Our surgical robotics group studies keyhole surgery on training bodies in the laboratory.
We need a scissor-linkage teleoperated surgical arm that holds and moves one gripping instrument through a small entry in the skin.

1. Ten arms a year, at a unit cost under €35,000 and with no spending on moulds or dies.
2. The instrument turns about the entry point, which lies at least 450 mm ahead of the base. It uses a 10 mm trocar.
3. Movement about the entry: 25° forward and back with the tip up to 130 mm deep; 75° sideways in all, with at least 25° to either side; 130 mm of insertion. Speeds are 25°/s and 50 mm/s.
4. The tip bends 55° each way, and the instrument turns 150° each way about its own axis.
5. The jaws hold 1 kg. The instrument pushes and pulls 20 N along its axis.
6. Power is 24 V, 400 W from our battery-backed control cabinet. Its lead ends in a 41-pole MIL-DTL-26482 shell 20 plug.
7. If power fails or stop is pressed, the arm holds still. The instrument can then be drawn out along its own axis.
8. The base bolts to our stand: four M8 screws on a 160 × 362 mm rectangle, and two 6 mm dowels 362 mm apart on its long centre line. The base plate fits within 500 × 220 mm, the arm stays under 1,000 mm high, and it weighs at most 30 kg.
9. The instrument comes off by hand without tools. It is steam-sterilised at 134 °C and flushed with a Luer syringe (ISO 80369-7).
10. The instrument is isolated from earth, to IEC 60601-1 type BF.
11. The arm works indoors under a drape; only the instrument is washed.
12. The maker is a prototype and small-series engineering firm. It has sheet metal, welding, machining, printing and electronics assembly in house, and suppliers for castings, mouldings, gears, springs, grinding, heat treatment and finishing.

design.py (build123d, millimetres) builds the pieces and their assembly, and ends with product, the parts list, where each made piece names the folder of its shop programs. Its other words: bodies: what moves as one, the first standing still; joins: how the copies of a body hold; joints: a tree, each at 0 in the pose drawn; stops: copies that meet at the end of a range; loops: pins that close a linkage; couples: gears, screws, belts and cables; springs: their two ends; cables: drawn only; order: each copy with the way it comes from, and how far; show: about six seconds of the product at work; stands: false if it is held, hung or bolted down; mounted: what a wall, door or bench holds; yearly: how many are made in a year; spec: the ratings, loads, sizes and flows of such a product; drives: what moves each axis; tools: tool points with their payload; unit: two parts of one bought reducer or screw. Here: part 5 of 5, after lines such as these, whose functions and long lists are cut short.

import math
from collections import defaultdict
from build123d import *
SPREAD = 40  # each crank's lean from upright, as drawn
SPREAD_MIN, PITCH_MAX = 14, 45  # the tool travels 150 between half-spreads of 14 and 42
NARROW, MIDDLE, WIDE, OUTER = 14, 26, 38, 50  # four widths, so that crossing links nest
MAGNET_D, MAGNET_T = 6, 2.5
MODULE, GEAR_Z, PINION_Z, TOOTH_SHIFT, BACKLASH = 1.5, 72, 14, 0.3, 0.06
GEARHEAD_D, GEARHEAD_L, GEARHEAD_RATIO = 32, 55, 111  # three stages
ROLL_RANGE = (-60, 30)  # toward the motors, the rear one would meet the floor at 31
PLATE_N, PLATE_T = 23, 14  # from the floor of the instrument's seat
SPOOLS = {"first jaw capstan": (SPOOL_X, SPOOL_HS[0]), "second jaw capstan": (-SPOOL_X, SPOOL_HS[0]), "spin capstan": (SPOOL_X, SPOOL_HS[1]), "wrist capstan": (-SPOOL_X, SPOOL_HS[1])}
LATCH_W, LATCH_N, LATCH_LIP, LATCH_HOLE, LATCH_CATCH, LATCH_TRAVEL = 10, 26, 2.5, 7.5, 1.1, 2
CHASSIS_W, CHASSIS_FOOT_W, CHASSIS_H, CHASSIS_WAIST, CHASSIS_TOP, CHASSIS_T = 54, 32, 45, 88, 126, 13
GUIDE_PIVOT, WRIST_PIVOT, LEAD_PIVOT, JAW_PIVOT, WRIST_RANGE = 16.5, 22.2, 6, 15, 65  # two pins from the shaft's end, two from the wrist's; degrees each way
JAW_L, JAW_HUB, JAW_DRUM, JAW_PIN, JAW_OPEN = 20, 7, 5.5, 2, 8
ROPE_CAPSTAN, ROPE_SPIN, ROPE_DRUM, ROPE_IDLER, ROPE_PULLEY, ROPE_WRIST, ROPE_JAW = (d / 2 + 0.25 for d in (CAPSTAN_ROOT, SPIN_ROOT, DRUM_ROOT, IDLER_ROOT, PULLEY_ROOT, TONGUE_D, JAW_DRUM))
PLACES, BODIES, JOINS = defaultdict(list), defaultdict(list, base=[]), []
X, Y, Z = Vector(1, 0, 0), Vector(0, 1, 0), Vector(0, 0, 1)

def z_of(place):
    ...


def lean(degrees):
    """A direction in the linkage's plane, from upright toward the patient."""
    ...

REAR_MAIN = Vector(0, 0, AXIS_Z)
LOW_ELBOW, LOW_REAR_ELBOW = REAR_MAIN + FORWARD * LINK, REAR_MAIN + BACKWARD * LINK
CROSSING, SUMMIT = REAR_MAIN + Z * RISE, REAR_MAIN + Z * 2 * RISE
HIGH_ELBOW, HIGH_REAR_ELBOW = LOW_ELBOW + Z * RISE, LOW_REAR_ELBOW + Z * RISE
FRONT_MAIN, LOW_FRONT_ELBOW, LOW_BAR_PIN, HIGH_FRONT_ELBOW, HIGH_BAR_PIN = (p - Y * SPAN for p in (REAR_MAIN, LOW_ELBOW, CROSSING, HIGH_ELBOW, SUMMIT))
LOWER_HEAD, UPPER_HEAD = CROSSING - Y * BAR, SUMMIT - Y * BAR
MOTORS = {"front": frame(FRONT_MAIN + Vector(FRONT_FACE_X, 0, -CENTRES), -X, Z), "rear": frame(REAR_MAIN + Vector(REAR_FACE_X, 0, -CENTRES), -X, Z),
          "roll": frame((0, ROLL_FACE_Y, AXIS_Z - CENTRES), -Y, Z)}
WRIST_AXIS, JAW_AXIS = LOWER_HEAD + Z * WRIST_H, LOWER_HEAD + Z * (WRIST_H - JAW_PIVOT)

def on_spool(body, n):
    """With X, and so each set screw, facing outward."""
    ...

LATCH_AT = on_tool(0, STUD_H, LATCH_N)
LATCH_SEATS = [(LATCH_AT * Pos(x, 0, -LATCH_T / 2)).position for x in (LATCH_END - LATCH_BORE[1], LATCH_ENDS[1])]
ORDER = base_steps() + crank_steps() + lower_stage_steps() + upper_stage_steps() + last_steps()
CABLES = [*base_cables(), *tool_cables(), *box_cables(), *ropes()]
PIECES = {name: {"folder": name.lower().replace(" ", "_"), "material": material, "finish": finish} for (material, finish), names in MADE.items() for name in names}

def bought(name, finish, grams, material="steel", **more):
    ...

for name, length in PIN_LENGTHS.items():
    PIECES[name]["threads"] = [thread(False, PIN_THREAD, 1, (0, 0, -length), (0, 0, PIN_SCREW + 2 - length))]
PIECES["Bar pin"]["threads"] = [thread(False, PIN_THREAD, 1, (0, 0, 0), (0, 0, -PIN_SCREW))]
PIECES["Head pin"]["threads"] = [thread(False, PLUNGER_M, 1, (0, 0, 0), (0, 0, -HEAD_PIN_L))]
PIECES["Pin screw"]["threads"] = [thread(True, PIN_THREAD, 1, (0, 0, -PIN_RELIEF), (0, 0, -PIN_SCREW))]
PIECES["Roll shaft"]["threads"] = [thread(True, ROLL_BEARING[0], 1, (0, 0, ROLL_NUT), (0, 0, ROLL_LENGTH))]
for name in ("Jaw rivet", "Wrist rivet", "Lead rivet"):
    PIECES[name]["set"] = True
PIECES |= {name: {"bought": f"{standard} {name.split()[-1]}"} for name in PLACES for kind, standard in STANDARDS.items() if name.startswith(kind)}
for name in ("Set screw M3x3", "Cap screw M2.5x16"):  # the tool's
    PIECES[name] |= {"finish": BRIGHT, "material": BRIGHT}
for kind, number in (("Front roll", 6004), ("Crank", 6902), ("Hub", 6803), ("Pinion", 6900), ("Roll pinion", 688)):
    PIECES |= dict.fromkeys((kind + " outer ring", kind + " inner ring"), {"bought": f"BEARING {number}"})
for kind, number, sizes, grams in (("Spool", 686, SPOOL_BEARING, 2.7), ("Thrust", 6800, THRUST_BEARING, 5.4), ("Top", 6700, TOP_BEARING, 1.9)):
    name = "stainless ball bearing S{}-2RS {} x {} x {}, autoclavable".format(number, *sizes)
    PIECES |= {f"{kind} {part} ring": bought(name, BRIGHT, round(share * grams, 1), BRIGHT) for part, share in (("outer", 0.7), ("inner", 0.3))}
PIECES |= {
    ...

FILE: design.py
    "Sensor socket": bought("keyed socket JST GH, 7 poles, top entry", "white plastic", 0.2, "PA6"), "Sensor plug": bought("keyed plug JST GHR-07V with latch", "white plastic", 0.1, "PA6"),
    "Supply socket": bought("keyed socket JST GH, 8 poles, top entry", "white plastic", 0.2, "PA6"), "Supply plug": bought("keyed plug JST GHR-08V with latch", "white plastic", 0.1, "PA6"),
    "Magnet": {"bought": f"MAGNET {MAGNET_D}x{MAGNET_T}"},  # magnetised across its diameter
    "Tapping screw": {"bought": "TAPPING 2.9x9.5"},
}


def hinge(name, on, moves, at, axis=X, **more):
    return {"name": name, "type": "hinge", "on": on, "moves": moves, "at": list(at), "axis": list(axis), **more}


def loop(first, second, at):
    return {"between": [first, second], "at": list(at), "axis": list(X)}


def cranks(pitch, spread):
    return {"front crank": pitch + spread - SPREAD, "rear crank": pitch - spread + SPREAD}


def jaws(bend, gape):
    return {"first jaw": bend + gape - JAW_OPEN, "second jaw": bend - gape + JAW_OPEN}


OUT, IN = PITCH_MAX + SPREAD_MIN, PITCH_MAX - SPREAD_MIN  # a crank's lean to its own side, and to the other
SPUR = GEAR_Z / PINION_Z
DRIVEN = (("roll", "roll", "Roll sector-1", 3), ("front", "front crank", "Crank gear-1", 1), ("rear", "rear crank", "Crank gear-2", 2))
# The capstan's turn for each degree of its joint, signed by the rope's lay, and N m. Bending the wrist winds the jaws' ropes too, which their motors make up.
TOOL_DRIVEN = (("first jaw", -ROPE_JAW / ROPE_CAPSTAN, 0.25), ("second jaw", ROPE_JAW / ROPE_CAPSTAN, 0.25), ("spin", ROPE_DRUM / ROPE_SPIN, 0.3), ("wrist", ROPE_WRIST / ROPE_CAPSTAN, 0.35))

product = {
    "name": "Scissor-linkage teleoperated surgical arm",
    "yearly": 10,
    "pieces": PIECES,
    "bodies": dict(BODIES),
    "joins": JOINS,

    "joints": [
        hinge("roll", "base", "cradle", REAR_MAIN, Y, range=list(ROLL_RANGE)),
        hinge("front crank", "cradle", "front crank", FRONT_MAIN, range=[-IN - SPREAD, OUT - SPREAD]),
        hinge("rear crank", "cradle", "rear crank", REAR_MAIN, range=[SPREAD - OUT, SPREAD + IN]),
        hinge("middle crank", "rear crank", "middle crank", REAR_MAIN),
        hinge("lower front elbow", "front crank", "lower coupler", LOW_FRONT_ELBOW),
        hinge("lower front link", "lower coupler", "lower front link", LOW_FRONT_ELBOW),
        hinge("lower middle elbow", "lower coupler", "outer scissor", LOW_ELBOW),
        hinge("lower rear elbow", "rear crank", "inner scissor", LOW_REAR_ELBOW),
        hinge("lower bar", "lower front link", "lower bar", LOW_BAR_PIN),
        hinge("rod swivel", "lower bar", "guide rod", CROSSING),
        hinge("fork link", "lower bar", "fork link", LOW_BAR_PIN),
        hinge("upper front elbow", "fork link", "upper coupler", HIGH_FRONT_ELBOW),
        hinge("upper front link", "upper coupler", "upper front link", HIGH_FRONT_ELBOW),
        hinge("upper middle elbow", "upper coupler", "top front link", HIGH_ELBOW),
        hinge("upper rear elbow", "outer scissor", "top rear link", HIGH_REAR_ELBOW),
        hinge("upper bar", "upper front link", "upper bar", HIGH_BAR_PIN),
        {"name": "rod slide", "type": "slide", "on": "guide rod", "moves": "slide disc", "at": list(SUMMIT), "axis": list(Z)},
        hinge("tool pitch", "upper bar", "tool", UPPER_HEAD, holds_by=["Friction pad-1", "Clamp disc-2"]),
        hinge("spin", "tool", "shaft", LOWER_HEAD + Z * CHASSIS_H, Z, range=[-180, 180]),
        # The lower head only pivots in its bar, held there by the last two loops; it is the shaft that slides and spins in it
        {"name": "insertion", "type": "turn-slide", "on": "shaft", "moves": "lower head", "at": list(LOWER_HEAD), "axis": list(Z)},
        hinge("wrist", "shaft", "wrist", WRIST_AXIS, Y, range=[-WRIST_RANGE, WRIST_RANGE]),
        hinge("first jaw", "wrist", "first jaw", JAW_AXIS, range=[-90 - JAW_OPEN, 90 - JAW_OPEN]),
        hinge("second jaw", "wrist", "second jaw", JAW_AXIS, range=[JAW_OPEN - 90, JAW_OPEN + 90]),
        *(hinge(f"{axis} {part}", "base" if axis == "roll" else "cradle", f"{axis} {part}", place.position, -z_of(place)) for axis, place in MOTORS.items() for part in ("pinion", "rotor")),
        *(hinge(body, "tool", body, on_spool(body, PLATE_N).position, Y) for body in SPOOLS),
        {"name": "latch", "type": "slide", "on": "tool", "moves": "latch", "at": list(LATCH_AT.position), "axis": list(X), "range": [0, LATCH_TRAVEL]},
    ],
    "stops": [
        {"joint": "latch", "at": 0, "between": ["Latch slide-1", "Latch stud-1"]}, {"joint": "latch", "at": LATCH_TRAVEL, "between": ["Latch slide-1", "Tool plate-1"]},
        *({"joint": "roll", "at": end, "between": ["Roll sector-1", f"Buffer-{k}"]} for k, end in enumerate(ROLL_RANGE, 1)),
    ],
    "springs": [{"copy": "Latch spring-1", "from": ["latch", list(LATCH_SEATS[0])], "to": ["tool", list(LATCH_SEATS[1])]}],
    "loops": [
        loop("middle crank", "lower coupler", LOW_ELBOW), loop("outer scissor", "guide rod", CROSSING), loop("inner scissor", "guide rod", CROSSING),
        loop("inner scissor", "upper coupler", HIGH_ELBOW), loop("top front link", "slide disc", SUMMIT), loop("top rear link", "slide disc", SUMMIT),
        loop("upper bar", "slide disc", SUMMIT), *(loop("lower bar", "lower head", LOWER_HEAD + X * side * (WIDE / 2 + 3)) for side in (1, -1)),
    ],
    "couples": [
        *({"follows": axis + " pinion", "drive": joint, "ratio": -SPUR, "between": [axis.capitalize() + " pinion-1", gear]} for axis, joint, gear, _ in DRIVEN),
        *({"follows": axis + " rotor", "drive": axis + " pinion", "ratio": GEARHEAD_RATIO, "between": [f"Motor rotor-{k}", f"Gearhead shaft-{k}"], "unit": True} for axis, _, _, k in DRIVEN),
        *({"follows": joint + " capstan", "drive": joint, "ratio": ratio, "cable": True} for joint, ratio, _ in TOOL_DRIVEN),
    ],
    "drives": [
        # 0.1 N m x 111 x 0.7 x 72 / 14 x 0.95, at 3.6 A; the peak is at 5 A
        *({"joint": joint, "by": [f"Motor-{k}", f"Motor rotor-{k}"], "rated": 38, "peak": 50, "speed": 30 if axis == "roll" else 60, "brake": True} for axis, joint, _, k in DRIVEN),
        *({"joint": joint, "by": [f"Tool motor-{k}", f"Tool motor shaft-{k}"], "rated": torque, "peak": round(1.3 * torque, 2), "speed": 180, **({"with": "wrist"} if "jaw" in joint else {})}
          for k, (joint, _, torque) in enumerate(TOOL_DRIVEN, 1)),
    ],
    "tools": [{"on": "Jaw-1", "at": list(JAW_AXIS + lean(180 + JAW_OPEN) * JAW_L), "payload_kg": 1}],  # 10 N at the tip
    "cables": CABLES,
    "order": ORDER,
    "show": [
        {"move": cranks(0, 20), "seconds": 1},
        {"move": {**cranks(22, 26), "roll": -30, "spin": 100, "wrist": 45, **jaws(30, 30)}, "seconds": 1.3},
        {"move": {**cranks(22, 28), **jaws(30, 1)}, "seconds": 0.5},
        {"move": {**cranks(-24, 20), "roll": 22, "spin": -100, "wrist": -45, **jaws(-30, 1)}, "seconds": 1.8},
        {"move": jaws(-30, 30), "seconds": 0.4},
        {"move": {**cranks(0, SPREAD), "roll": 0, "spin": 0, "wrist": 0, **jaws(0, JAW_OPEN)}, "seconds": 1.2},
    ],
    "mounted": ["Base floor-1"],
    "stands": False,
    "spec": {"grams": 24000, "volts": 24, "watts": 400, "loads": [{"on": "Clevis-1", "newtons": 20, "way": [0, 0, 1]}]},
}
